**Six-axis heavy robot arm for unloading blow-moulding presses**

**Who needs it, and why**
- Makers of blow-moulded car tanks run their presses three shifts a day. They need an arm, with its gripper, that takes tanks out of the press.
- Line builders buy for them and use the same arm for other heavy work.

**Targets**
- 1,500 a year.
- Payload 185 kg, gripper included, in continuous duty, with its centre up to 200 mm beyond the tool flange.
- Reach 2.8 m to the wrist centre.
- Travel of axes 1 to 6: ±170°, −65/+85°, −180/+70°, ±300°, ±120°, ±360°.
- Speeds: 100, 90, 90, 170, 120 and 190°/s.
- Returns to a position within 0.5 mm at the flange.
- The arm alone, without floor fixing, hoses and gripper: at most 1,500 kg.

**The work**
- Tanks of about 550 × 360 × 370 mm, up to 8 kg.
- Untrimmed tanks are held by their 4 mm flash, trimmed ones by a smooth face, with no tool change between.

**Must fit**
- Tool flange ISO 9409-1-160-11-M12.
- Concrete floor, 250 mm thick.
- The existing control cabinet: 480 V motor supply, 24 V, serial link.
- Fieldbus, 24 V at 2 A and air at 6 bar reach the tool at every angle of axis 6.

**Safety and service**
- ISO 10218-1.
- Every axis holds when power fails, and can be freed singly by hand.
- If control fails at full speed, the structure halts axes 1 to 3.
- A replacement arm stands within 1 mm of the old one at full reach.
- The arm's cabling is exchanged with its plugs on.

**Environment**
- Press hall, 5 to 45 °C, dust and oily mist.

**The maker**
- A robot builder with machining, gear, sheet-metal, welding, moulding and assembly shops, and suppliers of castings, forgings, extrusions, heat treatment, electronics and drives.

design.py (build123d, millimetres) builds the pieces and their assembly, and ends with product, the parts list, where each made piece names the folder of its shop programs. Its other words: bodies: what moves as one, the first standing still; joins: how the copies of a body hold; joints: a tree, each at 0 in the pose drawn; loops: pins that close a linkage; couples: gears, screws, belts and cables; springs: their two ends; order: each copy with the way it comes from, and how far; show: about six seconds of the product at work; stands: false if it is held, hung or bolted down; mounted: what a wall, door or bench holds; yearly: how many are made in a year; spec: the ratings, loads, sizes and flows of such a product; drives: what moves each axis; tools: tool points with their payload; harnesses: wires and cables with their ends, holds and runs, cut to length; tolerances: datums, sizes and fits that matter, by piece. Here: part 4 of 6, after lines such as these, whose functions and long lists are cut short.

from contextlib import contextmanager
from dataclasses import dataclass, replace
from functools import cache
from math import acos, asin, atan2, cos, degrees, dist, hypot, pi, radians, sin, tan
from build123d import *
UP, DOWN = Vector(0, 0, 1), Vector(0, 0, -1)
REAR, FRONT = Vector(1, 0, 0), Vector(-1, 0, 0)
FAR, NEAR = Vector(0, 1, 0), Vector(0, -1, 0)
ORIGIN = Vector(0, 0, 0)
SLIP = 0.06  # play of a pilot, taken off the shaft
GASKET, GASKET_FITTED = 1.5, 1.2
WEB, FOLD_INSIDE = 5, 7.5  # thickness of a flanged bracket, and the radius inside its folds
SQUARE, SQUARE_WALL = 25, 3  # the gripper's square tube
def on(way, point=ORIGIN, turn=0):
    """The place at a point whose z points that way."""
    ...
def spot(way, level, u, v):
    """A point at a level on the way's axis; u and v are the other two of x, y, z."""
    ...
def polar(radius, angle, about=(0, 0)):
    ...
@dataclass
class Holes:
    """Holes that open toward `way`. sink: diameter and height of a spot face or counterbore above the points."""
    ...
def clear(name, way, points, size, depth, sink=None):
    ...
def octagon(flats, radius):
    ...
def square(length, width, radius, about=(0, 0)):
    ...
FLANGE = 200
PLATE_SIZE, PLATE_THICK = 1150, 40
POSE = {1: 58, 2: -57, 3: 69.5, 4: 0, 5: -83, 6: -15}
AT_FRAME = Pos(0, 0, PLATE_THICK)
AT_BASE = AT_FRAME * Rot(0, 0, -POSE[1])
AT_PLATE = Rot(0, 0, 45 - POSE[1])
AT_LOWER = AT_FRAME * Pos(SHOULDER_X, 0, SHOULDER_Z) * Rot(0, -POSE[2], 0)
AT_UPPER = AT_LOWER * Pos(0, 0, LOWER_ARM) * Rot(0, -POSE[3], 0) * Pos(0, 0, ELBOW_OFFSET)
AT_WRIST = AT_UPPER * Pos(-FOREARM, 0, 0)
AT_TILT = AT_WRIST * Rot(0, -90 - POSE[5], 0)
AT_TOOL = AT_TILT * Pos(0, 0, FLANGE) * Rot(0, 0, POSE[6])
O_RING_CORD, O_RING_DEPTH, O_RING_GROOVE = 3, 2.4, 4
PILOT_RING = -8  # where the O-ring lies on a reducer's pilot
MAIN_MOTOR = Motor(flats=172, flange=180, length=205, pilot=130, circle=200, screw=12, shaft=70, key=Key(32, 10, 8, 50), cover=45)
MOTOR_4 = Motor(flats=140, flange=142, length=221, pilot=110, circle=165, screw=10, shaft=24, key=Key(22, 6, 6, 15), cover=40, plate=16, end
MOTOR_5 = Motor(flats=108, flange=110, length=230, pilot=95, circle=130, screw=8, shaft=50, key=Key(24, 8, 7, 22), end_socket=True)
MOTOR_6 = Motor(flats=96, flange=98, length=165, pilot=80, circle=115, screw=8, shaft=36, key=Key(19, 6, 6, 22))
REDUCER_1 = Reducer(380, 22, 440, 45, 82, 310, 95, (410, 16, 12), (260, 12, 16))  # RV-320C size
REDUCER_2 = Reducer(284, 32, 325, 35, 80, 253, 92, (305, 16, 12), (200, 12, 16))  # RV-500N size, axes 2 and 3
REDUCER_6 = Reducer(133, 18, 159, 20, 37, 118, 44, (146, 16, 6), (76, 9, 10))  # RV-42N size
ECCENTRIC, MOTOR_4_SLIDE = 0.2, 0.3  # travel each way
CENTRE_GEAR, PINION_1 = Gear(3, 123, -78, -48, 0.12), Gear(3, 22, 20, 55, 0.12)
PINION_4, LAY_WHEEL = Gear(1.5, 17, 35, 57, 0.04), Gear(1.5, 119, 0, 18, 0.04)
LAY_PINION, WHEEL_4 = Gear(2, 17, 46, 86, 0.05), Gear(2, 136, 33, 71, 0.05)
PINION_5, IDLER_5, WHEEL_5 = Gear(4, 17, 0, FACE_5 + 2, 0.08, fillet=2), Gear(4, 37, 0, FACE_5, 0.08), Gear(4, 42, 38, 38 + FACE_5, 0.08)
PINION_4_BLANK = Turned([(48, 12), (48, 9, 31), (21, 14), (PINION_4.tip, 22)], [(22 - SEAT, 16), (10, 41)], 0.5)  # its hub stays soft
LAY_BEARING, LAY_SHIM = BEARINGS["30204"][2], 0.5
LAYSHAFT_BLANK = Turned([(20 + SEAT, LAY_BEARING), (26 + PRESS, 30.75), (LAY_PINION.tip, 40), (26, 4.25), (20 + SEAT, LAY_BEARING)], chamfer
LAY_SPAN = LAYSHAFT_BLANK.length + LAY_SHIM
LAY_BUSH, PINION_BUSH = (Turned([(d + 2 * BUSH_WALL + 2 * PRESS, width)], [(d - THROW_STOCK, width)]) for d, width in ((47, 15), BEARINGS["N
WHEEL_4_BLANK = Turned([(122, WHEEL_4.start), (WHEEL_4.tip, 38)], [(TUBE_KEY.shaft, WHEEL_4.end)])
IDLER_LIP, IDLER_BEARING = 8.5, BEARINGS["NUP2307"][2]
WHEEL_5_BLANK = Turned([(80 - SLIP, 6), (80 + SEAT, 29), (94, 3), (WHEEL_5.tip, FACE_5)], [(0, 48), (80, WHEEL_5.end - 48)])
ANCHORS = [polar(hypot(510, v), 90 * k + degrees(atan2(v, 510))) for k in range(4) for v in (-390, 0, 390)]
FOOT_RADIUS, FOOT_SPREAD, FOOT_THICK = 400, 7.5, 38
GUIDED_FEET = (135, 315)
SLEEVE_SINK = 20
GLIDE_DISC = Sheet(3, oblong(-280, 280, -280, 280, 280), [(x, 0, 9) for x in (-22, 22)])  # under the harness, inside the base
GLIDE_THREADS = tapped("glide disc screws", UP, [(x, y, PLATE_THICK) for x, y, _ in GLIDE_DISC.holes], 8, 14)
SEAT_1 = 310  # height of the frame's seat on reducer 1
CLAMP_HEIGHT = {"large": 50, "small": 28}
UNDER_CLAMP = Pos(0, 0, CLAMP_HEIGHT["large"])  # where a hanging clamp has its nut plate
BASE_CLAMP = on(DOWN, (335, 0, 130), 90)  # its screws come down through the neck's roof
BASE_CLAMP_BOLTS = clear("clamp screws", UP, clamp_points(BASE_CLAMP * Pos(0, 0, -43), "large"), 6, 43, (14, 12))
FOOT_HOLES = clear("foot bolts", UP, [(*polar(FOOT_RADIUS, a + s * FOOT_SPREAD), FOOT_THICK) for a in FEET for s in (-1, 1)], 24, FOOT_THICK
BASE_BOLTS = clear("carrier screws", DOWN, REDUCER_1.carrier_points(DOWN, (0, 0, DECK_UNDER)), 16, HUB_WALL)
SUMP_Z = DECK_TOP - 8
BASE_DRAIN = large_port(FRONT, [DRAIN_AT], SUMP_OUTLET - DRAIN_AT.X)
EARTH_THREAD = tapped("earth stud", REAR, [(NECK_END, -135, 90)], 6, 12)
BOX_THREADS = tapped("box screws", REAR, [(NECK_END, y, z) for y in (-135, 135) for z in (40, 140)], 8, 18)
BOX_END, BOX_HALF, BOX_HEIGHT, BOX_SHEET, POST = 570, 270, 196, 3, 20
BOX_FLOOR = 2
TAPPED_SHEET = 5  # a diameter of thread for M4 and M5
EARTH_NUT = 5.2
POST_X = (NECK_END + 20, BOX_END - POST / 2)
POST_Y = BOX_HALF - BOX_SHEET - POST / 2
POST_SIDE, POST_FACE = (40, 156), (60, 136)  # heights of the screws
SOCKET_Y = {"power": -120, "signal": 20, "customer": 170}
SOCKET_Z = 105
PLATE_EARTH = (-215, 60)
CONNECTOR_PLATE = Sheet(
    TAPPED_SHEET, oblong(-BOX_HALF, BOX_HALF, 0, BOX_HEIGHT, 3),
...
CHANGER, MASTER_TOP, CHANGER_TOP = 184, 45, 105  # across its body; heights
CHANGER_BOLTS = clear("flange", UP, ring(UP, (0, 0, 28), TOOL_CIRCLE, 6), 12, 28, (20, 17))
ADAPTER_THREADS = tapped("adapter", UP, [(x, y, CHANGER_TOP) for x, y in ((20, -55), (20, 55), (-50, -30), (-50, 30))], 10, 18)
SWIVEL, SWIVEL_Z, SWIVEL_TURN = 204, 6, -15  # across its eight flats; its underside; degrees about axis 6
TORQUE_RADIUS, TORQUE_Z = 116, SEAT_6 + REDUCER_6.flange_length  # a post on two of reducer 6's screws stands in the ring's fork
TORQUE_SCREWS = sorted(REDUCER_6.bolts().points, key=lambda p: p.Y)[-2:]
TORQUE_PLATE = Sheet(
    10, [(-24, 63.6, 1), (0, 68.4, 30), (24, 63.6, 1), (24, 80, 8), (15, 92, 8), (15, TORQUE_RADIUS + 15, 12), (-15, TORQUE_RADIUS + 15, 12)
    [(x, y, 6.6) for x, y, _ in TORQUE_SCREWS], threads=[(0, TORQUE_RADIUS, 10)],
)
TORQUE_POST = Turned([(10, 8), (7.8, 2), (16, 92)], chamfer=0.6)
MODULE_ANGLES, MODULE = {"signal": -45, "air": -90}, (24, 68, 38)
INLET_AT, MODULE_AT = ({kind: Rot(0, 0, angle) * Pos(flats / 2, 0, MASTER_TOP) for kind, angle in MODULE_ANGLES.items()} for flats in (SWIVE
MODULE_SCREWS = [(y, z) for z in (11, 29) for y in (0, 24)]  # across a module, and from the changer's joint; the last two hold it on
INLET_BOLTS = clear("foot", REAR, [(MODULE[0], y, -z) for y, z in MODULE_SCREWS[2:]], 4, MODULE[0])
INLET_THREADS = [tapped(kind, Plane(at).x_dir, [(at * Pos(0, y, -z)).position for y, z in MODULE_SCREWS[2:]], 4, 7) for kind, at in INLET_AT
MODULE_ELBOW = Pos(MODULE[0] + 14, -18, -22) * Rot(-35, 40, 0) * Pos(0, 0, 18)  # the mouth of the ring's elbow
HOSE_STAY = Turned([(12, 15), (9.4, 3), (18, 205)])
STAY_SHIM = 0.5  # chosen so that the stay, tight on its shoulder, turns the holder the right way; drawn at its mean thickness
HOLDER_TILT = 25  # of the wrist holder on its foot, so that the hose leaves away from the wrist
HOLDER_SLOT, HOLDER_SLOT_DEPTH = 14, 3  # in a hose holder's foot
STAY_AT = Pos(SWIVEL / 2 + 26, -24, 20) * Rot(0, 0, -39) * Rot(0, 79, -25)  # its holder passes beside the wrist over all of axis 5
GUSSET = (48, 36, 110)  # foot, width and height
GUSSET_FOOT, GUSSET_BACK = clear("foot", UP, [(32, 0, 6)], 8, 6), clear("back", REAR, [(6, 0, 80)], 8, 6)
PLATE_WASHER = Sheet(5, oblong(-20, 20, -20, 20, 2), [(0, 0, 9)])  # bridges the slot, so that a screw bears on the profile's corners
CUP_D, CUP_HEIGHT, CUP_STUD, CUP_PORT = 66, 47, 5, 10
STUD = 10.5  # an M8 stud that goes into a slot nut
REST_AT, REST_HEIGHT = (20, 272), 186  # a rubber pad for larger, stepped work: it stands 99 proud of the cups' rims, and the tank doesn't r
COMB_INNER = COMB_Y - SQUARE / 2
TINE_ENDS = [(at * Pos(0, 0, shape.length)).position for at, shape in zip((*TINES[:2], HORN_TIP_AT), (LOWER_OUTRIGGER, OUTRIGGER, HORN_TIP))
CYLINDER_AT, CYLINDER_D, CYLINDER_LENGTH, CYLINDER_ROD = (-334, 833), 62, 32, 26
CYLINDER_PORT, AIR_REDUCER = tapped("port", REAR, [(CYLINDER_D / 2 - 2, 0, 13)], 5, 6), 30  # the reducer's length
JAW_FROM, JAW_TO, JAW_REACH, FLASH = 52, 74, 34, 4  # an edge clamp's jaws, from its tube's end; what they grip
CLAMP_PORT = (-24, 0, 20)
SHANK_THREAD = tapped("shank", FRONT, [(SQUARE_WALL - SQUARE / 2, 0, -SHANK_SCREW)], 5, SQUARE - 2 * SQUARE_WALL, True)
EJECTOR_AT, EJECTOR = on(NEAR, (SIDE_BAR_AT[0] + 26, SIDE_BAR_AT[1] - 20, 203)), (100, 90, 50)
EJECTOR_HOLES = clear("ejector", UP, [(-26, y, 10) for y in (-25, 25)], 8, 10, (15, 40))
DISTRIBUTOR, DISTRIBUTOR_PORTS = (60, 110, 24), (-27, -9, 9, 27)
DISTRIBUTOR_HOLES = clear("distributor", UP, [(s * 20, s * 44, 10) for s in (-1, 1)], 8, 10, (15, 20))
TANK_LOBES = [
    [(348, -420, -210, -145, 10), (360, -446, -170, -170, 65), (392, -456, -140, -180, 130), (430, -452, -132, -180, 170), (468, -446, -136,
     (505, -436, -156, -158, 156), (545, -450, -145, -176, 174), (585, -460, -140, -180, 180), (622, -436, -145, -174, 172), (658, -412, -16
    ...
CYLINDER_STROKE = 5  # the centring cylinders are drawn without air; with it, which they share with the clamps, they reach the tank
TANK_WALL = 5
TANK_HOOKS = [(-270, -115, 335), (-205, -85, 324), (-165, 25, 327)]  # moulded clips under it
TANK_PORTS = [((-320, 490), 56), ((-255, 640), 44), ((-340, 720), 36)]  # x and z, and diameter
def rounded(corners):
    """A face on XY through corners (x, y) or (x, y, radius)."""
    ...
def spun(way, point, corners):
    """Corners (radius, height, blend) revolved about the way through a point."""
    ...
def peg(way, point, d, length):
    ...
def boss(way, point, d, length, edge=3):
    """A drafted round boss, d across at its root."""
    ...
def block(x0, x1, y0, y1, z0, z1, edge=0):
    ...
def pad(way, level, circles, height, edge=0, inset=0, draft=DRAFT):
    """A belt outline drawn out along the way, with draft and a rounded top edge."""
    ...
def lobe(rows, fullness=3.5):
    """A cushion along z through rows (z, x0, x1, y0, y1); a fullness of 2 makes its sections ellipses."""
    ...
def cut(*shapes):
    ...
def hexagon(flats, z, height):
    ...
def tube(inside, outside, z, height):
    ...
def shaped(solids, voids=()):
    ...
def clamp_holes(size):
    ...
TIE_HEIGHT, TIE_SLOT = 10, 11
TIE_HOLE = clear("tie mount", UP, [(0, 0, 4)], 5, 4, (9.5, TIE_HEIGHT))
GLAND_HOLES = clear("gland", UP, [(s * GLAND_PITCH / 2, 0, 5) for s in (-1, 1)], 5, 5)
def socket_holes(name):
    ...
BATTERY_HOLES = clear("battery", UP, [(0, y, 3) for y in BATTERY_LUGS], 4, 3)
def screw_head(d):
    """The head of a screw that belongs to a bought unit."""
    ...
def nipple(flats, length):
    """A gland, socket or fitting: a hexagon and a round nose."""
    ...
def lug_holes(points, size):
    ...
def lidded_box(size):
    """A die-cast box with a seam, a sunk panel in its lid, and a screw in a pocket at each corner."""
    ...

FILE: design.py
def make_valve_box():
    lugs = [block(x - 11, x + 11, y - 16, y + 11, 0, 4) for x, y in VALVE_SCREWS]
    ribs = [Pos(x, -VALVE_BOX[1] / 2, 0) * block(-2, 2, -3, 3, 6, 48) for x in range(-30, 31, 12)]
    skirt = block(-41, 41, 0, 41, 0, 12)  # over the head of a deck screw
    return shaped([lidded_box(VALVE_BOX), *lugs, *ribs], [skirt, *lug_holes(VALVE_SCREWS, 6).voids(), *VALVE_GLANDS.voids()])


def make_junction_box():
    sockets = [at * Pos(0, 0, -21) * nipple(20, 21) for at in JUNCTION_SOCKETS]
    spares = [on(REAR, (JUNCTION_BOX[0] / 2 - 1, y, 17)) * nipple(20, length) for y, length in ((-14, 10), (14, 26))]
    ribs = [Pos(x, 0, JUNCTION_BOX[2]) * block(-2, 2, -19, 19, -3, 2) for x in range(-36, 37, 12)]
    return shaped([lidded_box(JUNCTION_BOX), *sockets, *spares, *ribs], JUNCTION_THREADS.voids())


def make_valve_island():
    """A manifold between two end plates; each valve has its solenoid, its hand button and a plugged port."""
    length, width, height = ISLAND
    with BuildPart() as piece:
        add(block(-length / 2 + 2, length / 2 - 2, 2 - width / 2, width / 2 - 2, 0, 22))
        add([Pos(s * (length / 2 - 6), 0, 0) * block(-6, 6, -width / 2, width / 2, 0, 40, 1.5) for s in (-1, 1)])
        with Locations([((k - (VALVE_COUNT - 1) / 2) * VALVE_PITCH, 0) for k in range(VALVE_COUNT)]):
            add(block(-5, 5, -width / 2, width / 2, 21, height - 10, 1))
            add(block(-4.5, 4.5, -width / 2 - 6, -8, height - 20, height, 1))
            add(peg(UP, (0, 14, height - 11), 6, 4))
            add(peg(NEAR, (0, 0, 11), 9, width / 2 + 5))
        add(on(REAR, (length / 2, -16, 28)) * nipple(22, 38))  # silencer
        cut(*ISLAND_HOLES.voids(), *ISLAND_INLET.voids())
    return piece.part


def make_shut_off_valve():
    """A sleeve valve: its fluted sleeve slides along z."""
    body = spun(UP, ORIGIN, [(0, -8), (6, -8), (6, 0), (11, 0), (11, 4), (23, 4, 4), (23, 34, 4), (9, 34), (9, 38), (0, 38)])
    return shaped([body], [peg(UP, polar(25, a), 9, 40) for a in range(0, 360, 36)])


SENSOR_HOLES = clear("sensor box", UP, [(x, 0, 12) for x, _, _ in SIDE_THREADS.points], 5, 12, (10, 20))


def make_sensor_box():
    caps = [Pos(x, 0, 26) * nipple(11, 7) for x in (-12, 3, 18)]
    return shaped([pad(UP, 0, square(92, 40, 4, (3, 0)), 26, 3, draft=0), *caps], SENSOR_HOLES.voids())


def changer_body(flats, z):
    """The eight-sided body of the ring or of the tool side, fluted at its corners."""
    flutes = [peg(UP, (*polar(flats / 2 + 10, 22.5 + 45 * k), z), 14, 30) for k in range(8)]
    return shaped([pad(UP, z, octagon(flats, 6), 30, 2, draft=0)], flutes)

def make_changer_master():
    with BuildPart() as piece:
        add([tube(0, CHANGER, 0, 40), tube(0, 136, 0, MASTER_TOP), tube(0, 100 - SLIP, -6, 6), tube(0, 60, MASTER_TOP, 18)])
        add([tube(0, CHANGER + 8, 0, SWIVEL_Z - 0.1), tube(0, CHANGER + 8, SWIVEL_Z + 30.1, 3.9)])  # the ring runs between two collars
        add([peg(UP, (*polar(80, a), 30), 16, 30) for a in (90, 210, 330)])  # guide pins
        add(peg(DOWN, polar(TOOL_CIRCLE / 2, DOWEL_ANGLE), 12 - 0.02, 10))
        cut(*CHANGER_BOLTS.voids())
    return piece.part


def make_swivel_ring():
    fork, slot = Rot(0, 0, 90 - SWIVEL_TURN) * Pos(TORQUE_RADIUS, 0, SWIVEL_Z + 2), TORQUE_POST.outside[-1][0] / 2 + 0.1
    with BuildPart() as piece:
        add([changer_body(SWIVEL, SWIVEL_Z), STAY_AT * tube(0, 24, -38, 38), fork * block(-26, 10, -17, 17, 0, 10, 2)])
        add([on(Vector(polar(1, a)), (*polar(SWIVEL / 2, a), SWIVEL_Z + 15)) * nipple(22, 26) for a in (135, 225)])  # the lock sensors' sockets
        add([on(FRONT, (-SWIVEL / 2, y, SWIVEL_Z + 15)) * nipple(14, 12) for y in (-16, 16)])
        cut(tube(0, CHANGER + 0.2, 0, MASTER_TOP), tube(0, SWIVEL + 4, 0, SWIVEL_Z), STAY_AT * tube(0, 12, -19, 19), fork * block(-9, 10, -slot, slot, 0, 10))
        cut(*[void for holes in INLET_THREADS for void in holes.voids()])
    return piece.part


def make_changer_plate():
    with BuildPart() as piece:
        add([tube(0, 136, MASTER_TOP, CHANGER_TOP - MASTER_TOP), changer_body(CHANGER, MASTER_TOP + 7), tube(0, 164, CHANGER_TOP - 12, 12)])
        add([screw_head(8).moved(Pos(*polar(82, 22.5 + 45 * k), MASTER_TOP + 37)) for k in range(8)])
        for a in (45, 135):  # the pins by which it hangs in its stand
            add(spun(Vector(polar(1, a)), (*polar(CHANGER / 2, a), MASTER_TOP + 22), [(0, -2), (8, -2), (8, 20), (13, 24), (13, 32, 3), (0, 32)]))
        add([place * make_changer_module(1) for place in MODULE_AT.values()])
        cut(tube(0, 60.05, MASTER_TOP, 19), *[peg(UP, (*polar(80, a), MASTER_TOP), 16.1, 17) for a in (90, 210, 330)], *ADAPTER_THREADS.voids())
    return piece.part


def make_changer_module(side):
    """A module below (-1) or above (1) the changer's joint; x runs out from the flat that it stands on."""
    depth, width, height = MODULE
    with BuildPart() as piece:
        add(pad(REAR, 0, square(width, height - 2, 4, (0, side * (height / 2 + 1))), depth, 3, draft=0))
        add([on(REAR, (depth, y, side * z)) * screw_head(4) for y, z in (MODULE_SCREWS if side > 0 else MODULE_SCREWS[:2])])
        if side < 0:
            cut(*INLET_BOLTS.voids())
            add([on(REAR, (depth, -18, -22)) * nipple(18, 12), MODULE_ELBOW * boss(DOWN, ORIGIN, 18, 26, 5)])
    return piece.part


def make_slot_nut(screw):
    """Under the lips of a slot that runs along x in the face z = 0."""
    return shaped([block(-11, 11, -6.3, 6.3, -10.3, -4.3), block(-11, 11, -3.9, 3.9, -4.3, -2)], [peg(DOWN, ORIGIN, screw, 12)])


def make_small_slot_nut():
    with BuildPart() as piece:
        with BuildSketch(Plane.YZ):
            half = [(2.4, -0.4), (2.4, -1.8), (5.2, -1.8), (5.2, -3.3), (2.9, -5.6)]
            Polygon(*[(-u, v) for u, v in half], *half[::-1], align=None)
        extrude(amount=6, both=True)
        cut(peg(DOWN, ORIGIN, 5, 6))
    return piece.part


def make_gusset():
    """A cast angle with a rib at each side."""
    foot, width, height = GUSSET
    with BuildPart() as piece:
        with BuildSketch(Plane.XZ):
            Polygon((0, 0), (foot, 0), (foot, 8), (8, height), (0, height), align=None)
        extrude(amount=width / 2, both=True)
        cut(block(6, foot, 4 - width / 2, width / 2 - 4, 6, height), *GUSSET_FOOT.voids(), *GUSSET_BACK.voids())
    return piece.part


def make_suction_cup():
    r, top = CUP_D / 2, CUP_HEIGHT
    bellows = [(0, -CUP_STUD), (2.5, -CUP_STUD), (2.5, 0), (9, 0), (9, 18), (r - 6, 25, 1), (r - 16, 32, 1), (r - 4, 39), (r, top), (r - 3, top), (r - 8, 41), (0, 37)]
    return spun(UP, ORIGIN, bellows)


def make_rest_pad():
    top = REST_HEIGHT
    spindle = spun(UP, ORIGIN, [(0, -STUD), (4, -STUD), (4, 0), (9, 0), (9, 2), (4, 2), (4, top - 18), (15, top - 8), (15, top, 3), (0, top)])
    return shaped([spindle, hexagon(13, 2, 6)])


def make_edge_clamp():
    """Its shank sits in a square tube below z = 0, and its jaws reach along x."""
    half = SQUARE / 2 - SQUARE_WALL
    with BuildPart() as piece:
        add(block(-half, half - 0.2, 0.1 - half, half - 0.1, -24, 0))
        add(spun(UP, ORIGIN, [(0, 0), (14, 0), (14, 8), (12, 8), (12, 34), (14, 34), (14, 42), (0, 42)]))
        add(block(-13, 13, -16, 16, 40, JAW_FROM + 6, 2))
        for side in (NEAR, FAR):
            add(pad(side, side.Y * FLASH / 2, [(-2, JAW_FROM + 4, 7), (JAW_REACH - 5, JAW_FROM + 9, 5), (JAW_REACH - 5, JAW_TO - 5, 5), (4, JAW_TO - 6, 6)], 8, draft=0))
            add(on(side, side * 16 + UP * (JAW_FROM - 3)) * screw_head(4))
        add(block(CLAMP_PORT[0] - 5, -10, -5, 5, CLAMP_PORT[2], CLAMP_PORT[2] + 10, 1))
        cut(*SHANK_THREAD.voids())
    return piece.part


def make_centring_cylinder():
    """Its threaded nose and its rod point down."""
    r, top = CYLINDER_D / 2, CYLINDER_LENGTH
    body = spun(UP, ORIGIN, [
        (0, -CYLINDER_ROD), (4, -CYLINDER_ROD, 1), (4, -10), (6, -10), (6, 0), (r, 0, 2), (r, 8), (r - 2, 8), (r - 2, top - 14), (r, top - 14), (r, top, 9), (12, top), (12, top - 2), (0, top - 2),
    ])
    return shaped([body], CYLINDER_PORT.voids())


def make_pressure_reducer():
    """Its thread points down, and its top takes the hose."""
    return spun(UP, ORIGIN, [(0, -5), (2.5, -5), (2.5, 0), (4.5, 0), (4.5, 3), (7, 3, 1), (7, AIR_REDUCER, 1), (0, AIR_REDUCER)])


def make_ejector():
    """Two valves stand on its body, and a filter bowl hangs under it."""
    length, width, height = EJECTOR
    with BuildPart() as piece:
        add(pad(UP, 0, square(length, width, 6), height - 14, 3, draft=0))
        add([block(x - 10, x + 10, 6 - width / 2, width / 2 - 6, 20, height, 3) for x in (6, 30)])
        add([screw_head(3).moved(Pos(x, y, height)) for x in (6, 30) for y in (-28, 28)])
        add(spun(NEAR, (-6, -width / 2, 18), [(0, -2), (12, -2), (12, 8), (21, 8, 2), (21, 22), (19, 22), (18, 58, 10), (0, 58)]))
        cut(*EJECTOR_HOLES.voids())
    return piece.part


def make_distributor():
    width, length, height = DISTRIBUTOR
    ports = [on(side, side * width / 2 + Vector(0, y, height / 2)) * nipple(13, 6) for side in (FRONT, REAR) for y in DISTRIBUTOR_PORTS]
    return shaped([pad(UP, 0, square(width, length, 3), height, 2, draft=0), *ports], DISTRIBUTOR_HOLES.voids())


def make_moulding():
    """A hollow body, open at its ports."""
    flank = COMB_INNER - CYLINDER_ROD
    hook = [(-12, 70, 0), (-12, -2, 8), (2, -26, 6), (20, -20, 3), (18, -11, 2), (8, -13, 2), (3, 2, 4), (8, 70, 0)]
    with BuildPart() as piece:
        for rows in TANK_LOBES:
            add(lobe(rows))
        for x, _, z in TINE_ENDS:  # the flash that the clamps grip
            ears = [(x - JAW_TO + 12, y, 16) for y in (COMB_INNER - 20, 20 - COMB_INNER)]
            add(pad(UP, z - FLASH / 2, [*ears, (x + 20, -130, 20), (x + 20, 130, 20)], FLASH, draft=0))
        add(peg(FAR, spot(FAR, CYLINDER_STROKE - flank, CYLINDER_AT[0], CYLINDER_AT[1] - 14), 40, 2 * (flank - CYLINDER_STROKE)))
        for centre, d in TANK_PORTS:
            add(spun(NEAR, spot(NEAR, -flank, *centre), [(0, -70), (d / 2 + 6, -70), (d / 2, 0, 4), (d / 2 - 8, 0), (d / 2 - 10, -6), (0, -6)]))
        for point in TANK_HOOKS:
            extrude(on(NEAR, point) * rounded(hook), 14)
        for rows in TANK_LOBES:
            ends = {rows[0][0]: TANK_WALL, rows[-1][0]: -TANK_WALL}
            cut(lobe([(z + ends.get(z, 0), x0 + TANK_WALL, x1 - TANK_WALL, y0 + TANK_WALL, y1 - TANK_WALL) for z, x0, x1, y0, y1 in rows]))
        cut(*[peg(FAR, spot(FAR, -flank, *centre), d - 24, 80) for centre, d in TANK_PORTS])
    return piece.part


# ---------------------------------------------------------------- Where each copy sits, in the order of assembly

# Screws, posts, stems, the stay, the lock nut, the piston and the rod eye go in with thread-locking compound. Flange sealant closes both
# gear covers, the forearm's flanges, the carriers' faces and the screws that reach oil. Neither is listed, nor the oil
PLACES, BODIES, JOINS, ORDER = {}, {"base": []}, [], []
BENCHES = [ORDER]


@dataclass
class Link:
    """A body that moves as one, and the coordinates in which its pieces are placed."""

    body: str
    at: Location

    def point(self, *p):
        return [round(c, 3) for c in (self.at * Pos(*p)).position]

    def way(self, way):
        return [round(c, 7) for c in (self.at * Pos(Vector(way).normalized())).position - self.at.position]

    def copy(self, piece, place, body=None):
        PLACES.setdefault(piece, []).append(self.at * place)
        name = f"{piece}-{len(PLACES[piece])}"
        BODIES.setdefault(body or self.body, []).append(name)
        return name

    def step(self, names, way, travel):
        """travel: a length along that way, or several moves from the piece's place outward."""
        if isinstance(travel, list):
            moves = {"path": [[round(c * move.length, 3) for c in self.way(move)] for move in travel]}
        else:
            moves = {"from": self.way(way), "travel": travel}
        BENCHES[-1].append({"put": names, **moves} if BENCHES[-1] else {"put": names})

    def put(self, piece, places=Location(), way=None, travel=60, body=None, **joins):
        """Copies of a piece; they come from their own +z unless another way is given."""
        places = places if isinstance(places, list) else [places]
        names = [self.copy(piece, place, body) for place in places]
        self.step(names, way or Plane(places[0]).z_dir, travel)
        JOINS.extend([name, other, how] for how, other in joins.items() for name in names)
        return names[0]

    def unit(self, parts, way, travel):
        """The parts of one bought unit: piece, place and body of each."""
        names = [self.copy(*part) for part in parts]
        self.step(names, way, travel)
        return names

    def reducer(self, name, pilot, parts, travel, cord=O_RING_CORD):
        """A reducer's parts, case first, with the O-ring on its pilot."""
        seat = parts[0][1]
        with self.aside(name, Plane(seat).z_dir, travel):
            names = self.unit(parts, UP, 0)
            self.put(f"O-ring {pilot - 2 * cord}", seat * Pos(0, 0, PILOT_RING), -Plane(seat).z_dir, 170, press=names[0])
        return names

    def screws(self, size, holes, at=Location(), lift=0):
        places = holes.places(lift) if isinstance(holes, Holes) else holes
        self.put(f"Screw {size}", [at * place for place in places], travel=int(size.partition("x")[2]) + 10)

    def washered_screws(self, size, places):
        """Screws through a slotted profile or a plastic sheet, each on a plate washer."""
        self.put("Small plate washer" if size.startswith("M5") else "Plate washer", places, travel=20)
        self.screws(size, [place * Pos(0, 0, PLATE_WASHER.thickness) for place in places])

    def bearing(self, name, place, way, inner, outer):
        return self.unit([(f"Bearing {name} inner ring", place, inner), (f"Bearing {name} outer ring", place, outer)], way, 80)

    def hold(self, name, place):
        return {"by": name, "at": self.point(place.position), "along": self.way(Plane(place).z_dir)}

    def end(self, name, by, at, out, **more):
        """A plug or terminal on that copy."""
        return {"on": name, "by": by, "at": self.point(at), "out": self.way(out), **more}

    def port(self, name, by, place, **more):
        """An end at a place whose z points out of the socket."""
        return self.end(name, by, place.position, Plane(place).z_dir, **more)

    def route(self, *points):
        return [self.point(p) for p in points]

    def clamp(self, size, place, way=None):
        """A two-part clamp; its screws go in when the harness lies in it."""
        name = self.put(f"{size.title()} cable clamp", place, way, 20)
        return self.hold(name, place * Pos(0, 0, CLAMP_HEIGHT[size] / 2) * Rot(90, 0, 0))

    def tie(self, place, bundle):
        name = self.put("Tie mount", place, travel=170)
        self.screws("M5x12", TIE_HOLE, place)
        return {"tie": name, "at": self.point((place * Pos(TIE_SLOT, 0, TIE_HEIGHT + bundle / 2)).position), "along": self.way(Plane(place).x_dir)}

    def earth(self, place, out, proud=16):
        """A stud in a tapped hole, and the ring terminal between its two nuts."""
        name = self.put("Earth stud", place * Pos(0, 0, proud))
        for lift in (0, EARTH_NUT + 1):
            self.put("Earth nut", place * Pos(0, 0, lift))
        return self.end(name, "ring M6", (place * Pos(0, 0, EARTH_NUT)).position, out, row=self.way(Plane(place).z_dir))

    def gland(self, size, place):
        name = self.put(f"{size.title()} gland", place, travel=20)
        self.screws("M5x10", GLAND_HOLES, place)
        return {**self.hold(name, place * Pos(0, 0, 9)), "after": name}

    def halves(self, piece, shape, screw, place):
        for half in (place, place * Rot(0, 0, 180)):
            self.put(piece, half, Plane(half).x_dir, 30)
            self.screws(screw, [Pos(x, y, shape.thickness) for x, y, _ in shape.holes], half)

    def holder(self, place, piece="Hose holder", tilt=0):
        name = self.put(piece, place)
        self.screws("M8x20", [place * Pos(0, 0, 10)])
        return self.hold(name, place * Pos(0, 0, HOLDER_HEIGHT) * Rot(0, 90 - tilt, 0))

    def motor(self, axis, kind, motor, place, pinion=None, clock=0):
        """A motor with its O-ring, pinion, screws and cover. pinion: piece, height on the shaft, turn; clock turns its sockets."""
        back, rotor = -Plane(place).z_dir, f"rotor {axis}"
        place, turn = place * Rot(0, 0, clock), Rot(0, 0, (pinion[2] if pinion else 0) - clock)
        self.put(f"O-ring {motor.pilot}", place * Pos(0, 0, O_RING_DEPTH / 2), back)
        parts = [(kind, place), (f"{kind} rotor", place * turn, rotor), (f"{kind} brake", place), (f"{kind} resolver", place)]
        if pinion:
            with self.aside(f"motor {axis}", back, 120):
                names = self.unit(parts, back, 0)
                self.put(pinion[0], place * turn * Pos(0, 0, pinion[1]), body=rotor, press=names[1])  # shrunk on warm, over the key
                if motor.centre_hole:
                    self.put("Screw M8x55", place * Pos(0, 0, pinion[1] + PINION_4_BLANK.length), body=rotor)
        else:
            names = self.unit(parts, back, 200)
        self.screws({1: "M12x30", 4: "M10x30", 5: "M8x30", 6: "M8x25"}.get(axis, "M12x35"), motor.bolts(), place)
        if motor.cover:
            rear = place * Pos(0, 0, -motor.length) * Rot(180, 0, 0)
            self.put("Motor 1 cover" if axis == 1 else f"{kind} cover", rear, travel=20)
            self.screws("M5x12", motor.cover_cuts()[1], rear)
        DRIVEN_BY[axis], MOTOR_AT[axis], SOCKET_AT[axis] = names[:2], place, [self.at * place * mouth for mouth in motor.sockets()]
        return names[1]

    @contextmanager
    def aside(self, name, way, travel):
        """What is put inside is built on a bench, then fitted as one."""
        BENCHES.append([])
        yield
        ORDER.append({"group": name, "steps": BENCHES.pop()})
        self.step([f"@{name}"], way, travel)


def main_reducer(seat, turn, rotor):
    return [("Main reducer case", seat), ("Main reducer carrier", seat * Rot(0, 0, turn), "lower arm"), ("Main input gear", seat, rotor)]


def press(*pairs):
    JOINS.extend([a, b, "press"] for a, b in pairs)


DRIVEN_BY, MOTOR_AT, SOCKET_AT = {}, {}, {}
floor, base, frame = Link("base", AT_PLATE), Link("base", AT_BASE), Link("frame", AT_FRAME)
lower, balancer = Link("lower arm", AT_LOWER), Link("balancer", AT_BALANCER)
rod = Link("balancer rod", AT_BALANCER * Pos(0, 0, ROD_Z))
housing, forearm, wrist = Link("arm housing", AT_UPPER), Link("forearm", AT_UPPER), Link("forearm", AT_WRIST)
tilt, tool = Link("tilt housing", AT_TILT), Link("tool", AT_TOOL)
swivel = Link("tilt housing", AT_TILT * Pos(0, 0, FLANGE) * Rot(0, 0, SWIVEL_TURN))

# Floor plate and foot
floor.put("Floor plate")
floor.put("Anchor stud", [Pos(*p, 70) for p in ANCHORS])  # bonded 170 deep in the concrete; only what stands above it is drawn
floor.put("Anchor washer", [Pos(*p, PLATE_THICK) for p in ANCHORS])
floor.put("Anchor nut", [Pos(*p, PLATE_THICK + 3) for p in ANCHORS])
base.put("Guide sleeve", [Pos(*polar(FOOT_RADIUS, a), -SLEEVE_SINK) for a in GUIDED_FEET], press="Floor plate-1")
floor.put("Glide disc", Pos(0, 0, PLATE_THICK))
floor.washered_screws("M8x20", GLIDE_THREADS.places(GLIDE_DISC.thickness))
with base.aside("foot", UP, 80):
    frame.put("Frame")
    place = Pos(0, 0, SLEEVE_SEAT - SLEEVE_FLANGE)
    with frame.aside("cable sleeve", DOWN, 200):
        frame.put("Cable sleeve", place)
        frame.put("O-ring 124", place * Pos(0, 0, SLEEVE_RING), UP, 30, press="Cable sleeve-1")  # stretched into its groove
    frame.screws("M6x25", SLEEVE_HOLES)
    seat = on(DOWN, (0, 0, SEAT_1))
    frame.reducer("reducer 1", REDUCER_1.pilot, [("Reducer 1 case", seat), ("Reducer 1 carrier", seat * Rot(0, 0, POSE[1]), "base"), ("Centre gear", seat, "centre gear")], 180)
    frame.screws("M12x65", REDUCER_1.bolts(), seat)
    frame.put("Stop pin", Pos(*STOP_AT, STOP_FACE - STOP_OUT), DOWN)
    frame.screws("M12x100", [on(DOWN, (*STOP_AT, STOP_FACE - STOP_OUT + STOP_SINK))])
    with base.aside("base", DOWN, 100):
        base.put("Base")
        base.put("Lip seal 130x160", on(DOWN, (0, 0, SUMP_Z)), UP, press="Base-1")
        base.put("Taper plug", BASE_DRAIN[0].places(-2))
        BASE_HOLD = base.clamp("large", BASE_CLAMP * UNDER_CLAMP * Rot(180, 0, 0), DOWN)
    base.screws("M16x60", BASE_BOLTS)
    with frame.aside("cable carrier", DOWN, [UP * 2, NEAR * 45, DOWN * 480]):
        frame.put("Cable carrier", CARRIER_AT)
        frame.put("Cable drum", CARRIER_AT * CABLE_DRUM_AT, DOWN)
        frame.screws("M6x20", CABLE_DRUM_THREADS, CARRIER_AT * CABLE_DRUM_AT, CARRIER.thickness)
    frame.screws("M6x12", CARRIER_THREADS, lift=CARRIER.thickness)
    base.put("Box shell", Location(Plane((BOX_END, -BOX_HALF, BOX_FLOOR + BOX_HEIGHT / 2), x_dir=FRONT, z_dir=FAR)), REAR, 500)
    base.screws("M8x16", BOX_THREADS, lift=BOX_SHEET)
    EARTHS = {"base earth": base.earth(EARTH_THREAD.places(BOX_SHEET)[0], NEAR, 13)}
for place in FOOT_HOLES.places():
    base.put("Foot washer", place, travel=150)
    base.put("Foot bolt", place * Pos(0, 0, 4), travel=150)

# Axis 1 and axis 2
FRAME_HOLD = frame.clamp("large", FRAME_CLAMP)
frame.put("Oil plug", FRAME_OIL[1].places())
frame.put("Taper plug", FRAME_LEVEL[0].places(-1))
frame.motor(1, "Main motor", MAIN_MOTOR, on(DOWN, (*MOTOR_1_AT, MOTOR_1_Z)), ("Pinion 1", 15, PINION_1.mesh(CENTRE_GEAR, 0, -MOTOR_1_ANGLE)), 90)
seat = on(FAR, spot(FAR, SEAT_2, *SHOULDER))
GEARING_2 = frame.reducer("reducer 2", REDUCER_2.pilot, main_reducer(seat, -POSE[2], "rotor 2"), 220)
frame.screws("M12x55", REDUCER_2.bolts(), seat)
for k, holes in enumerate(CRUSH_THREADS, 1):
    frame.put("Crush tube", holes.places(), travel=20)
    frame.put("Screw M10x25", holes.places(CRUSH_FLOOR), travel=130)
    frame.put("Stop pad", holes.places(CRUSH_LENGTH), travel=20, press=f"Crush tube-{k}")
lower.put("Lower arm", way=FAR, travel=100)
lower.screws("M16x60", ARM_BOLTS[0])
lower.put("Wear pad", WEAR_PAD_AT)
lower.screws("M6x16", WEAR_PAD_THREADS, lift=WEAR_PAD.thickness)
frame.motor(2, "Main motor", MAIN_MOTOR, on(FAR, spot(FAR, MOTOR_2_Y, *SHOULDER)), clock=90)
frame.put("Oil plug", FRAME_OIL[0].places())

# Upper arm
LAY_TURN = LAY_PINION.mesh(WHEEL_4, 0, LAY_ANGLE)
PINION_4_TURN = PINION_4.mesh(LAY_WHEEL, LAY_TURN, degrees(atan2(MOTOR_4_AT[1] - LAY_AT[1], MOTOR_4_AT[0] - LAY_AT[0])))
IDLER_TURN = IDLER_5.mesh(WHEEL_5, -90 - POSE[5], 0)
PINION_5_TURN = PINION_5.mesh(IDLER_5, IDLER_TURN, 0)

with housing.aside("upper arm", NEAR, 150):
    housing.put("Arm housing")
    place = on(REAR, (TUBE_X, 0, 0))
    FRONT_BEARING = housing.bearing("32024", on(REAR, (FRONT_BEARING_X, 0, 0)), FRONT, "forearm", None)
    housing.put("Lip seal 150x180", on(FRONT, (NOSE_X + 15, 0, 0)), press="Arm housing-1")
    forearm.put("Forearm tube", place, FRONT, 620, press=FRONT_BEARING[0])
    forearm.put("Preload ring", on(REAR, (REAR_BEARING_X - PRELOAD_RING.length, 0, 0)), travel=160)
    REAR_BEARING = housing.bearing("32020", on(REAR, (REAR_BEARING_X, 0, 0)), REAR, "forearm", None)
    forearm.put("Tube key", place, FAR, 12)
    housing.put("Layshaft bush", on(REAR, (LAY_X, *LAY_SEAT), LAY_ANGLE + 90), travel=110, press="Arm housing-1")
    shaft = on(REAR, (LAY_X, *LAY_AT), LAY_TURN)
    with housing.aside("layshaft", REAR, 110):
        housing.put("Layshaft", shaft, body="layshaft")
        housing.put("Layshaft key", shaft, Plane(shaft).x_dir, 20, "layshaft")
        housing.put("Lay wheel", shaft * Pos(0, 0, LAY_PINION.start - LAY_WHEEL.end), FRONT, body="layshaft", press="Layshaft-1")
        LAY_BEARINGS = [housing.bearing("30204", shaft, FRONT, "layshaft", None)]
    forearm.put("Wheel 4", on(REAR, (WHEEL_4_X, 0, 0)), travel=130, press="Forearm tube-1")
    # Wheel 4 can't pass the layshaft's rear bearing, so this cone follows it, warmed to 120 C
    LAY_BEARINGS.append(housing.bearing("30204", shaft * Pos(0, 0, LAYSHAFT_BLANK.length - LAY_BEARING), REAR, "layshaft", None))
    housing.put("Layshaft shim", shaft * Pos(0, 0, LAYSHAFT_BLANK.length))
    forearm.put("Lock nut", on(REAR, (WHEEL_4_X + WHEEL_4_BLANK.length, 0, 0)))
    housing.put("Cover dowel", CASE_DOWELS.places(-CASE_DOWELS.depth), press="Arm housing-1")
    with housing.aside("gear cover", REAR, 60):
        housing.put("Gear cover")
        housing.put("Layshaft bush", on(FRONT, (LAY_X + LAY_SPAN, *LAY_SEAT), -LAY_ANGLE - 90), press="Gear cover-1")
    housing.screws("M6x25", GEAR_COVER_BOLTS)
    housing.put("Lip seal 80x100", on(REAR, (CASE_REAR - 12, 0, 0)), press="Gear cover-1")
    housing.put("Oil plug", GEAR_COVER_OIL.places() + HOUSING_OIL.places(), travel=30)
    press((FRONT_BEARING[1], "Arm housing-1"), (REAR_BEARING[1], "Arm housing-1"), (REAR_BEARING[0], "Forearm tube-1"))
    press(*[pair for k, rings in enumerate(LAY_BEARINGS, 1) for pair in zip(rings, ("Layshaft-1", f"Layshaft bush-{k}"))])
    housing.motor(4, "Motor 4", MOTOR_4, on(REAR, (MOTOR_4_X, *MOTOR_4_AT)), ("Pinion 4", MOTOR_4.shaft - 16, PINION_4_TURN))
    seat = on(FAR, spot(FAR, SEAT_3, *ELBOW))
    GEARING_3 = housing.reducer("reducer 3", REDUCER_2.pilot, main_reducer(seat, POSE[3], "rotor 3"), 220)
    housing.screws("M12x65", REDUCER_2.bolts(), seat)
    housing.put("Damper post", HOUSING_DAMPERS.places(-POST_SHANK))
    housing.put("Damper", HOUSING_DAMPERS.places(POST_COLLAR))
    housing.put("Small oil plug", LEVEL_PORT[0].places(-2))
    housing.motor(3, "Main motor", MAIN_MOTOR, on(FAR, spot(FAR, MOTOR_3_Y, *ELBOW)), clock=180)
    forearm.put("Dowel", on(REAR, (TUBE_X, 0, 0)) * FLANGE_DOWEL.places(-FLANGE_DOWEL.depth)[0])
    forearm.put("Extender", AT_EXTENDER, FRONT)
    forearm.put("Dowel", AT_EXTENDER * FLANGE_DOWEL.places(-FLANGE_DOWEL.depth)[0])
    for place in FLANGE_BOLTS.places():
        forearm.screws("M12x55", [place], on(REAR, (TUBE_X, 0, 0)))

    with wrist.aside("wrist", FRONT, 130):
        wrist.put("Wrist fork")
        with tilt.aside("tilt unit", UP, 260):
            tilt.put("Tilt housing")
            seat, turn = Pos(0, 0, SEAT_6), Rot(0, 0, POSE[6])
            GEARING_6 = tilt.reducer("reducer 6", REDUCER_6.pilot, [("Reducer 6 case", seat), ("Reducer 6 carrier", seat * turn, "tool"), ("Input gear 6", seat, "rotor 6")], 60)
            tilt.screws("M6x30", [Pos(p) for p in REDUCER_6.bolts().points if p not in TORQUE_SCREWS], seat)
            tilt.put("Torque plate", Pos(0, 0, TORQUE_Z))
            tilt.screws("M6x40", [Pos(p + UP * TORQUE_PLATE.thickness) for p in TORQUE_SCREWS], seat)
            tilt.motor(6, "Motor 6", MOTOR_6, Pos(0, 0, MOTOR_6_Z), clock=-90)
            tilt.put("Motor 6 gasket", on(DOWN, (0, 0, TILT_TAIL)))
            tilt.put("Motor 6 cover", Pos(DOWN * GASKET_FITTED), DOWN)
            tilt.screws("M5x12", TAIL_BOLTS, lift=GASKET_FITTED)
            for port, _ in TILT_OIL:
                tilt.put("Small oil plug", port.places(-2))
            tool.put("Tool disc", Pos(0, 0, -TOOL_DISC.length))
            tool.screws("M10x35", DISC_BOLTS, Pos(0, 0, -TOOL_DISC.length))
        tilt.put("Dowel", TILT_DOWELS.places(-TILT_DOWELS.depth), travel=100, press="Tilt housing-1")
        for side, stub, size, holes in ((FAR, "Wheel 5", "M10x65", WHEEL_5_BOLTS), (NEAR, "Wrist trunnion", "M8x40", WRIST_TRUNNION_BOLTS)):
            wrist.put("Lip seal 80x100", on(-side, side * 95.5), side, press="Wrist fork-1")
            with wrist.aside(stub.lower(), side, 90):
                tilt.put(stub, on(side, side * STUB_Y))
                if side == NEAR:
                    tilt.put("Trunnion shim", on(NEAR, (0, NEAR_FACE, 0)), FAR)
                rings = wrist.bearing("32916", on(side, side * 96), -side, "tilt housing", None)
            tilt.screws(size, holes, on(side, side * STUB_Y))
            press((rings[0], f"{stub}-1"), (rings[1], "Wrist fork-1"))
        tilt.put("End cap 80", AT_WHEEL_5 * Pos(0, 0, WHEEL_5_BLANK.length), press="Wheel 5-1")
        seat, turn = on(FAR, (GEARBOX_X, GEARBOX_Y, 0)), Rot(0, 0, PINION_5_TURN)
        GEARING_5 = wrist.reducer("gearbox 5", GEARBOX_BODY, [("Gearbox 5 case", seat), ("Gearbox 5 output", seat * turn, "pinion 5"), ("Gearbox 5 input", seat, "rotor 5")], 230, GEARBOX_CORD)
        wrist.screws("M6x25", GEARBOX_BOLTS, seat)
        wrist.put("Pinion 5", seat * turn * Pos(0, 0, PINION_5_Z), body="pinion 5", press=GEARING_5[1])  # shrunk on warm, over the key
        wrist.put("Idler pin", on(FAR, (IDLER_X, GEAR_FLOOR - 21, ECCENTRIC), 90), press="Wrist fork-1")
        with wrist.aside("idler", FAR, 60):
            wrist.put("Idler 5", on(FAR, (IDLER_X, GEAR_FLOOR + 3, 0), IDLER_TURN), body="idler 5")
            rings = wrist.bearing("NUP2307", on(FAR, (IDLER_X, IDLER_Y, 0)), FAR, None, "idler 5")
            wrist.put("Circlip", on(FAR, (IDLER_X, IDLER_Y + IDLER_BEARING, 0)), body="idler 5")
        press((rings[0], "Idler pin-1"), (rings[1], "Idler 5-1"))
        wrist.put("Idler spacer", on(FAR, (IDLER_X, IDLER_Y + IDLER_BEARING, ECCENTRIC)))
        rings = wrist.bearing("NA4905", on(FAR, (GEARBOX_X, FAR_FACE, 0)), FAR, "pinion 5", None)
        wrist.put("Cover dowel", WRIST_DOWELS.places(-WRIST_DOWELS.depth), press="Wrist fork-1")
        with wrist.aside("wrist gear cover", FAR, 60):
            wrist.put("Wrist gear cover")
            wrist.put("Pinion bush", on(NEAR, (GEARBOX_X, FAR_FACE + PINION_BUSH.length, ECCENTRIC), -90), press="Wrist gear cover-1")
        press((rings[0], GEARING_5[1]), (rings[1], "Pinion bush-1"))
        wrist.screws("M6x20", WRIST_COVER_BOLTS)
        wrist.put("Oil plug", WRIST_OIL.places())
        place = on(REAR, (MOTOR_5_X - MOTOR_ADAPTER.length, 0, 0))
        wrist.put("Motor adapter", place, travel=170)
        wrist.screws("M6x30", MOTOR_ADAPTER_BOLTS, place)
        wrist.motor(5, "Motor 5", MOTOR_5, on(FRONT, (MOTOR_5_X, 0, 0)))
        WRIST_HOLD = wrist.clamp("small", WRIST_CLAMP)
        LEAD_HOLDS = {"trunnion": tilt.tie(on(NEAR, NEAR * STUB_Y) * TRUNNION_TIE.places()[0] * Rot(0, 0, -94), 10), "tie": wrist.tie(WRIST_TIE.places()[0] * Rot(0, 0, -25), 10)}
    for place in FLANGE_BOLTS.places():
        forearm.screws("M12x55", [place], AT_EXTENDER)
lower.screws("M16x60", ARM_BOLTS[1])

# What carries the harness
ARM_HOLD = lower.tie(ARM_TIE.places()[0] * Rot(0, 0, 90), 28)
EARTHS["arm earth"] = lower.earth(ARM_EARTH.places()[0], UP, 13)
with frame.aside("cable bracket", NEAR, 200):
    frame.put("Cable bracket")
    frame.put("Bracket arm", Pos(*BRACKET_ARM_AT, BRACKET_TOP))
    frame.screws("M8x16", BRACKET_ARM_THREADS, lift=WEB)
    frame.put("Ball clamp", BALL_CLAMP_AT)
    frame.screws("M8x16", BALL_CLAMP_THREADS, BALL_CLAMP_AT, WEB)
frame.screws("M10x20", BRACKET_THREADS, lift=WEB)

# Connector box and its guard
base.put("Box post", [Pos(x, s * POST_Y, BOX_FLOOR) for x in POST_X for s in (-1, 1)], travel=210)
base.put("Cable guard", Location(Plane((GUARD_START, BOX_HALF, GUARD_MIDDLE), x_dir=REAR, z_dir=FAR)), UP, 220)
base.screws("M6x16", [on(NEAR, (x, -BOX_HALF, BOX_FLOOR + z)) for x in POST_X for z in POST_SIDE])
base.screws("M6x16", [on(FAR, (x, BOX_HALF + k * CABLE_GUARD.thickness, BOX_FLOOR + z)) for k, x in enumerate(POST_X) for z in POST_SIDE])
panel = on(REAR, (BOX_END, 0, BOX_FLOOR))
base.put("Connector plate", panel, UP, 210)
base.screws("M6x16", [Pos(y, z, TAPPED_SHEET) for y, z, _ in CONNECTOR_PLATE.holes[:4]], panel)
EARTHS["plate earth"] = base.earth(panel * on(DOWN, PLATE_EARTH), UP, 20)
for name, y in SOCKET_Y.items():
    place = panel * Pos(y, SOCKET_Z, TAPPED_SHEET)
    base.put(f"{name.title()} socket", place, travel=20)
    base.screws("M4x8", socket_holes(name), place)

# Hose package
housing.put("Deck spacer", DECK_THREADS.places())
with housing.aside("deck", UP, 120):
    housing.put("Deck", Pos(0, 0, DECK_Z))
    DECK_HOLDS = [housing.clamp("large", place * UNDER_CLAMP * Rot(180, 0, 0), DOWN) for place in DECK_CLAMPS]
    housing.put("Cable shield", way=DOWN)
    housing.screws("M6x16", SHIELD_BOLTS)
    SHIELD_HOLD = housing.tie(SHIELD_TIES.places()[0] * Rot(0, 0, -90), 7)
    LOOP_HOLD = housing.tie(SHIELD_TIES.places()[1], 9)
    posts = [(TOP_RAIL_X + z, TOP_RAIL_Y) for z in TOP_RAIL.drilled]
    housing.put("Rail post", [Pos(*p, DECK_FACE) for p in posts])
    housing.screws("M5x25", [on(DOWN, (*p, DECK_Z)) for p in posts])
housing.screws("M10x55", DECK_THREADS, lift=SPACER.length + DECK_THICK)
housing.put("Top rail", on(REAR, (TOP_RAIL_X, TOP_RAIL_Y, DECK_FACE + RAIL_POST.length + 10), 90), UP)
housing.washered_screws("M5x35", [Pos(*p, DECK_FACE + RAIL_POST.length + 20) for p in posts])
housing.put("Guide rail", on(REAR, (RAIL_X, RAIL_Y, DECK_FACE + 20), 90), UP)
RAIL_HOLDS = []
for x in HOLDER_X:
    place = Pos(x, RAIL_Y, DECK_FACE + 40)
    housing.put("Slot nut", place, FRONT if x < RAIL_X / 2 else REAR, 180)
    RAIL_HOLDS.append(housing.holder(place))
housing.washered_screws("M8x55", [Pos(RAIL_X + z, RAIL_Y, DECK_FACE + 40) for z in GUIDE_RAIL.drilled])
place = Pos(*VALVE_BOX_AT, DECK_FACE)
housing.put("Valve box", place)
housing.screws("M6x12", lug_holes(VALVE_SCREWS, 6), place)
housing.put("Box gland", [place * at for at in VALVE_GLANDS.places()], travel=25)
housing.put("Valve bracket", way=NEAR, travel=100)
housing.screws("M6x16", VALVE_BRACKET_BOLTS)
housing.put("Valve island", ISLAND_AT)
housing.screws("M5x25", ISLAND_HOLES, ISLAND_AT)
SHUT_OFF_AT = ISLAND_AT * ISLAND_INLET.places()[0]
housing.put("Shut-off valve", SHUT_OFF_AT, travel=20)
place = on(NEAR, (0, *SIDE_THREADS.points[0][1:]))
housing.put("Sensor box", place)
housing.screws("M5x20", SENSOR_HOLES, place)
with housing.aside("junction box", DOWN, 30):
    housing.put("Junction plate")
    housing.put("Junction box", JUNCTION_AT)
    housing.screws("M6x12", JUNCTION_THREADS, JUNCTION_AT, WEB)
    HANGER_HOLD = housing.tie(HANGER_TIE.places()[0] * Rot(0, 0, -35), 7)
housing.screws("M8x20", UNDER_THREADS, lift=WEB)

# The finished harness is drawn in from the frame toward both ends; then clamps, plates and glands are closed round it
base.put("Clamp nut plate", BASE_CLAMP * UNDER_CLAMP, travel=[DOWN * 8, REAR * 85, FAR * 190, UP * 200])
base.put("Screw M6x100", BASE_CLAMP_BOLTS.places(), travel=[UP * 130, REAR * 250])
BETWEEN_EARS = [UP * 90, FAR * BALANCER_Y, REAR * 500]
for half in (Pos(0, 0, SLEEVE_Z), Pos(0, 0, SLEEVE_Z + SLEEVE_LID.thickness) * Rot(0, 180, 0)):
    frame.put("Sleeve lid", half, travel=BETWEEN_EARS)
frame.put("Screw M6x12", LID_THREADS.places(SLEEVE_LID.thickness), travel=BETWEEN_EARS)
SLEEVE_HOLD = frame.gland("large", Pos(0, SLEEVE_GLAND_Y, SLEEVE_Z + SLEEVE_LID.thickness))
frame.put("Grommet", on(FRONT, GROMMET_AT), REAR, 50, snap="Frame-1")
BRACKET_HOLD = frame.gland("medium", on(NEAR, spot(NEAR, BRACKET_Y - WEB, *BRACKET_GLAND)))
frame.screws("M6x55", clamp_holes("large"), FRAME_CLAMP)
CAP_HOLDS = []
for z, _ in HUBS:
    place = on(FAR, (0, CAP_Y, z))
    lower.halves("Arm cap", ARM_CAP, "M6x12", place)
    CAP_HOLDS.append(lower.gland("large", place * Pos(0, 0, ARM_CAP.thickness)))
housing.put("Clamp nut plate", [place * UNDER_CLAMP for place in DECK_CLAMPS], FRONT, 40)
housing.screws("M6x70", [Pos(point + UP * DECK_THICK) for point in DECK_CLAMP_SCREWS])
place = on(REAR, (CASE_REAR + 3, 0, 0))
housing.halves("End plate", END_PLATE, "M5x12", place)
REAR_HOLD = housing.gland("small", place * Pos(0, 0, END_PLATE.thickness))
wrist.screws("M6x30", clamp_holes("small"), WRIST_CLAMP)

# Balancer. A press holds the springs while the cover is screwed down, and a puller holds the rod out while the crank pin goes in
with balancer.aside("balancer", DOWN, 800):
    balancer.put("Balancer housing")
    balancer.put("Guide ring", on(DOWN, (0, 0, GUIDE_RING_Z + GUIDE_RING.outside[0][1])), travel=490, press="Balancer housing-1")
    balancer.put("Wiper", Pos(0, 0, BALANCER_NOSE - WIPER[2]), travel=20, press="Balancer housing-1")
    balancer.put("Grease nipple", NOSE_GREASE[0].places(), travel=20)
    for name, z in SPRING_Z.items():
        balancer.put(name, Pos(0, 0, z), DOWN, 480)
    with rod.aside("piston rod", DOWN, 680):
        rod.put("Balancer rod", Pos(0, 0, GUIDE_BUSH.length))
        rod.put("Piston", way=DOWN)
        rod.put("Guide bush", way=DOWN, press="Piston-1")
    with balancer.aside("balancer cover", DOWN, 420):
        balancer.put("Balancer cover")
        balancer.put("Guide tube", Pos(0, 0, GUIDE_TUBE_Z))
        balancer.screws("M8x25", GUIDE_TUBE_BOLTS)
    balancer.screws("M10x70", BALANCER_BOLTS)
    with rod.aside("eye", UP, 50):
        rod.put("Rod eye", Pos(0, 0, ROD_TO_EYE - EYE_Z))
        EYE_BEARING = rod.bearing("22208", on(FAR, (0, -11.5, ROD_TO_EYE)), NEAR, "lower arm", None)
        rod.put("Seal carrier", on(NEAR, (0, -11.5, ROD_TO_EYE)), press="Rod eye-1")
        rod.put("Lip seal 50x68", on(NEAR, (0, 8 - EYE_HALF, ROD_TO_EYE)), press="Seal carrier-1")
        rod.put("Lip seal 50x68", on(FAR, (0, EYE_HALF - 8, ROD_TO_EYE)), press="Rod eye-1")
        rod.put("Grease nipple", Pos(0, 0, ROD_TO_EYE - EYE_Z) * EYE_GREASE[0].places()[0], travel=20)
    NEEDLES = [balancer.bearing("NA4910-2RS", on(side, side * (BALANCER_BOSS - NEEDLE_WIDTH)), side, "frame", None) for side in (NEAR, FAR)]
for side, rings in zip((NEAR, FAR), NEEDLES):
    place = on(side, spot(side, BALANCER_Y + side.Y * (BALANCER_BOSS - NEEDLE_SEAT), *TRUNNION))
    frame.put("Thrust ring", place * Pos(0, 0, NEEDLE_SEAT), UP, 150)
    frame.put("Trunnion pin", place, travel=80)
    frame.screws("M8x20", TRUNNION_HOLES, place)
    frame.put("Grease nipple", place * TRUNNION_GREASE[0].places()[0], travel=20)
    press((rings[1], "Balancer housing-1"))
lower.put("Crank pin", on(FAR, spot(FAR, CRANK_FACES[1] + 8 - CRANK_SHAFT.length, *CRANK_PIN)), travel=110, press="Lower arm-1")
press((EYE_BEARING[0], "Crank pin-1"))
place = on(NEAR, spot(NEAR, BALANCER_Y - 11.5 + WASHER_DEPTH, *CRANK_PIN))
lower.put("Crank washer", place, travel=[NEAR * 40, *[spot(FAR, 0, *polar(length, angle - POSE[2])) for length, angle in ((90, -90), (450, 180))]])
lower.screws("M12x45", [place * Pos(0, 0, CRANK_WASHER.length)])
frame.put("End cap 60", on(FAR, spot(FAR, SEAT_2, *CRANK_AT)), travel=20, press="Frame-1")

# Covers over the harness
frame.put("Board cover gasket", on(NEAR, (0, HATCH_Y, 0)))
hatch = on(NEAR, (0, COVER_Y, 0))
BOARD_Y = COVER_Y + STANDOFF
with frame.aside("board unit", NEAR, 70):
    frame.put("Board cover", hatch)
    for piece, points in (("Standoff", STANDOFFS), ("Battery stud", BATTERY_STUDS)):
        frame.put(piece, [on(FAR, (x, COVER_Y - BOARD_COVER.thickness, z)) for x, z in points], NEAR, press="Board cover-1")  # self-clinching
    frame.put("Keypad", hatch * Pos(*KEYPAD_AT, 0), snap="Board cover-1")
    frame.put("Blanking plug", hatch * Pos(*BLANK_AT, BOARD_COVER.thickness), press="Board cover-1")
    place = hatch * Pos(*KEYPAD_AT, BOARD_COVER.thickness + KEYPAD_MAT)
    frame.put("Button guard", place)
    frame.screws("M3x8", [Pos(x, 0, BUTTON_GUARD.thickness) for x in GUARD_SCREWS], place)
    frame.put("Measuring board", on(FAR, spot(FAR, BOARD_Y, *MEASURING_BOARD[0])))
    frame.put("Brake board", on(NEAR, spot(NEAR, BOARD_Y + BOARD_THICK, *BRAKE_BOARD[0])), FAR)
    frame.screws("M3x8", [on(FAR, (x, BOARD_Y + BOARD_THICK, z)) for x, z in STANDOFFS])
    place = on(FAR, spot(FAR, COVER_Y, *BATTERY_AT))
    frame.put("Battery", place)
    frame.put("Battery nut", [place * at for at in BATTERY_HOLES.places()])
frame.screws("M5x12", HATCH_THREADS, lift=GASKET_FITTED + BOARD_COVER.thickness)
place = AT_EXTENDER * WINDOW_AT
forearm.put("Window gasket", place)
forearm.put("Window cover", place * Pos(0, 0, GASKET_FITTED))
forearm.screws("M5x12", WINDOW_THREADS, AT_EXTENDER, GASKET_FITTED + WINDOW_COVER.thickness)
wrist.put("Wrist cover gasket", on(NEAR, (0, NEAR_FACE, 0)))
wrist.put("Wrist cable cover", Pos(NEAR * GASKET_FITTED), NEAR)

wrist.screws("M6x20", CABLE_COVER_BOLTS, lift=GASKET_FITTED)
base.put("Box lid", Pos(0, 0, BOX_FLOOR + BOX_HEIGHT))
base.screws("M6x16", [Pos(x, y, BOX_FLOOR + BOX_HEIGHT + BOX_SHEET) for x, y, _ in BOX_LID.holes])


# Tool changer and gripper
def slot_nuts(way, along, points, piece="Slot nut"):
    """Nuts slid one after the other into slots that run along that way."""
    for level in sorted({round(Vector(p).dot(along)) for p in points}):
        tool.put(piece, [Location(Plane(p, x_dir=along, z_dir=way)) for p in points if round(Vector(p).dot(along)) == level], along, 900)


def unit_nuts(place, holes):
    """The nuts for a unit on an upright profile."""
    slot_nuts(Plane(place).z_dir, UP, [(place * Pos(x, y)).position for x, y, _ in holes.points])


def weld(piece, place, way, *others):
    name = tool.put(piece, place, way)
    JOINS.extend([name, other, "weld"] for other in others)
    return name


tilt.put("Torque post", Pos(0, TORQUE_RADIUS, TORQUE_Z))
tool.step([tool.copy("Changer master", Location()), swivel.copy("Swivel ring", Location())], UP, 60)
tool.screws("M12x45", CHANGER_BOLTS)
for kind, place in INLET_AT.items():
    swivel.put(f"{kind.title()} module", place, Plane(place).x_dir, 30)
    swivel.screws("M4x30", INLET_BOLTS, place)
STAY_FOOT = STAY_AT * Pos(0, 0, STAY_SHIM - 18)
swivel.put("Stay shim", STAY_AT)
swivel.put("Hose stay", STAY_FOOT)
TOOL_HOLD = swivel.holder(STAY_FOOT * Pos(0, 0, HOSE_STAY.length - HOLDER_SLOT_DEPTH), "Wrist hose holder", HOLDER_TILT)
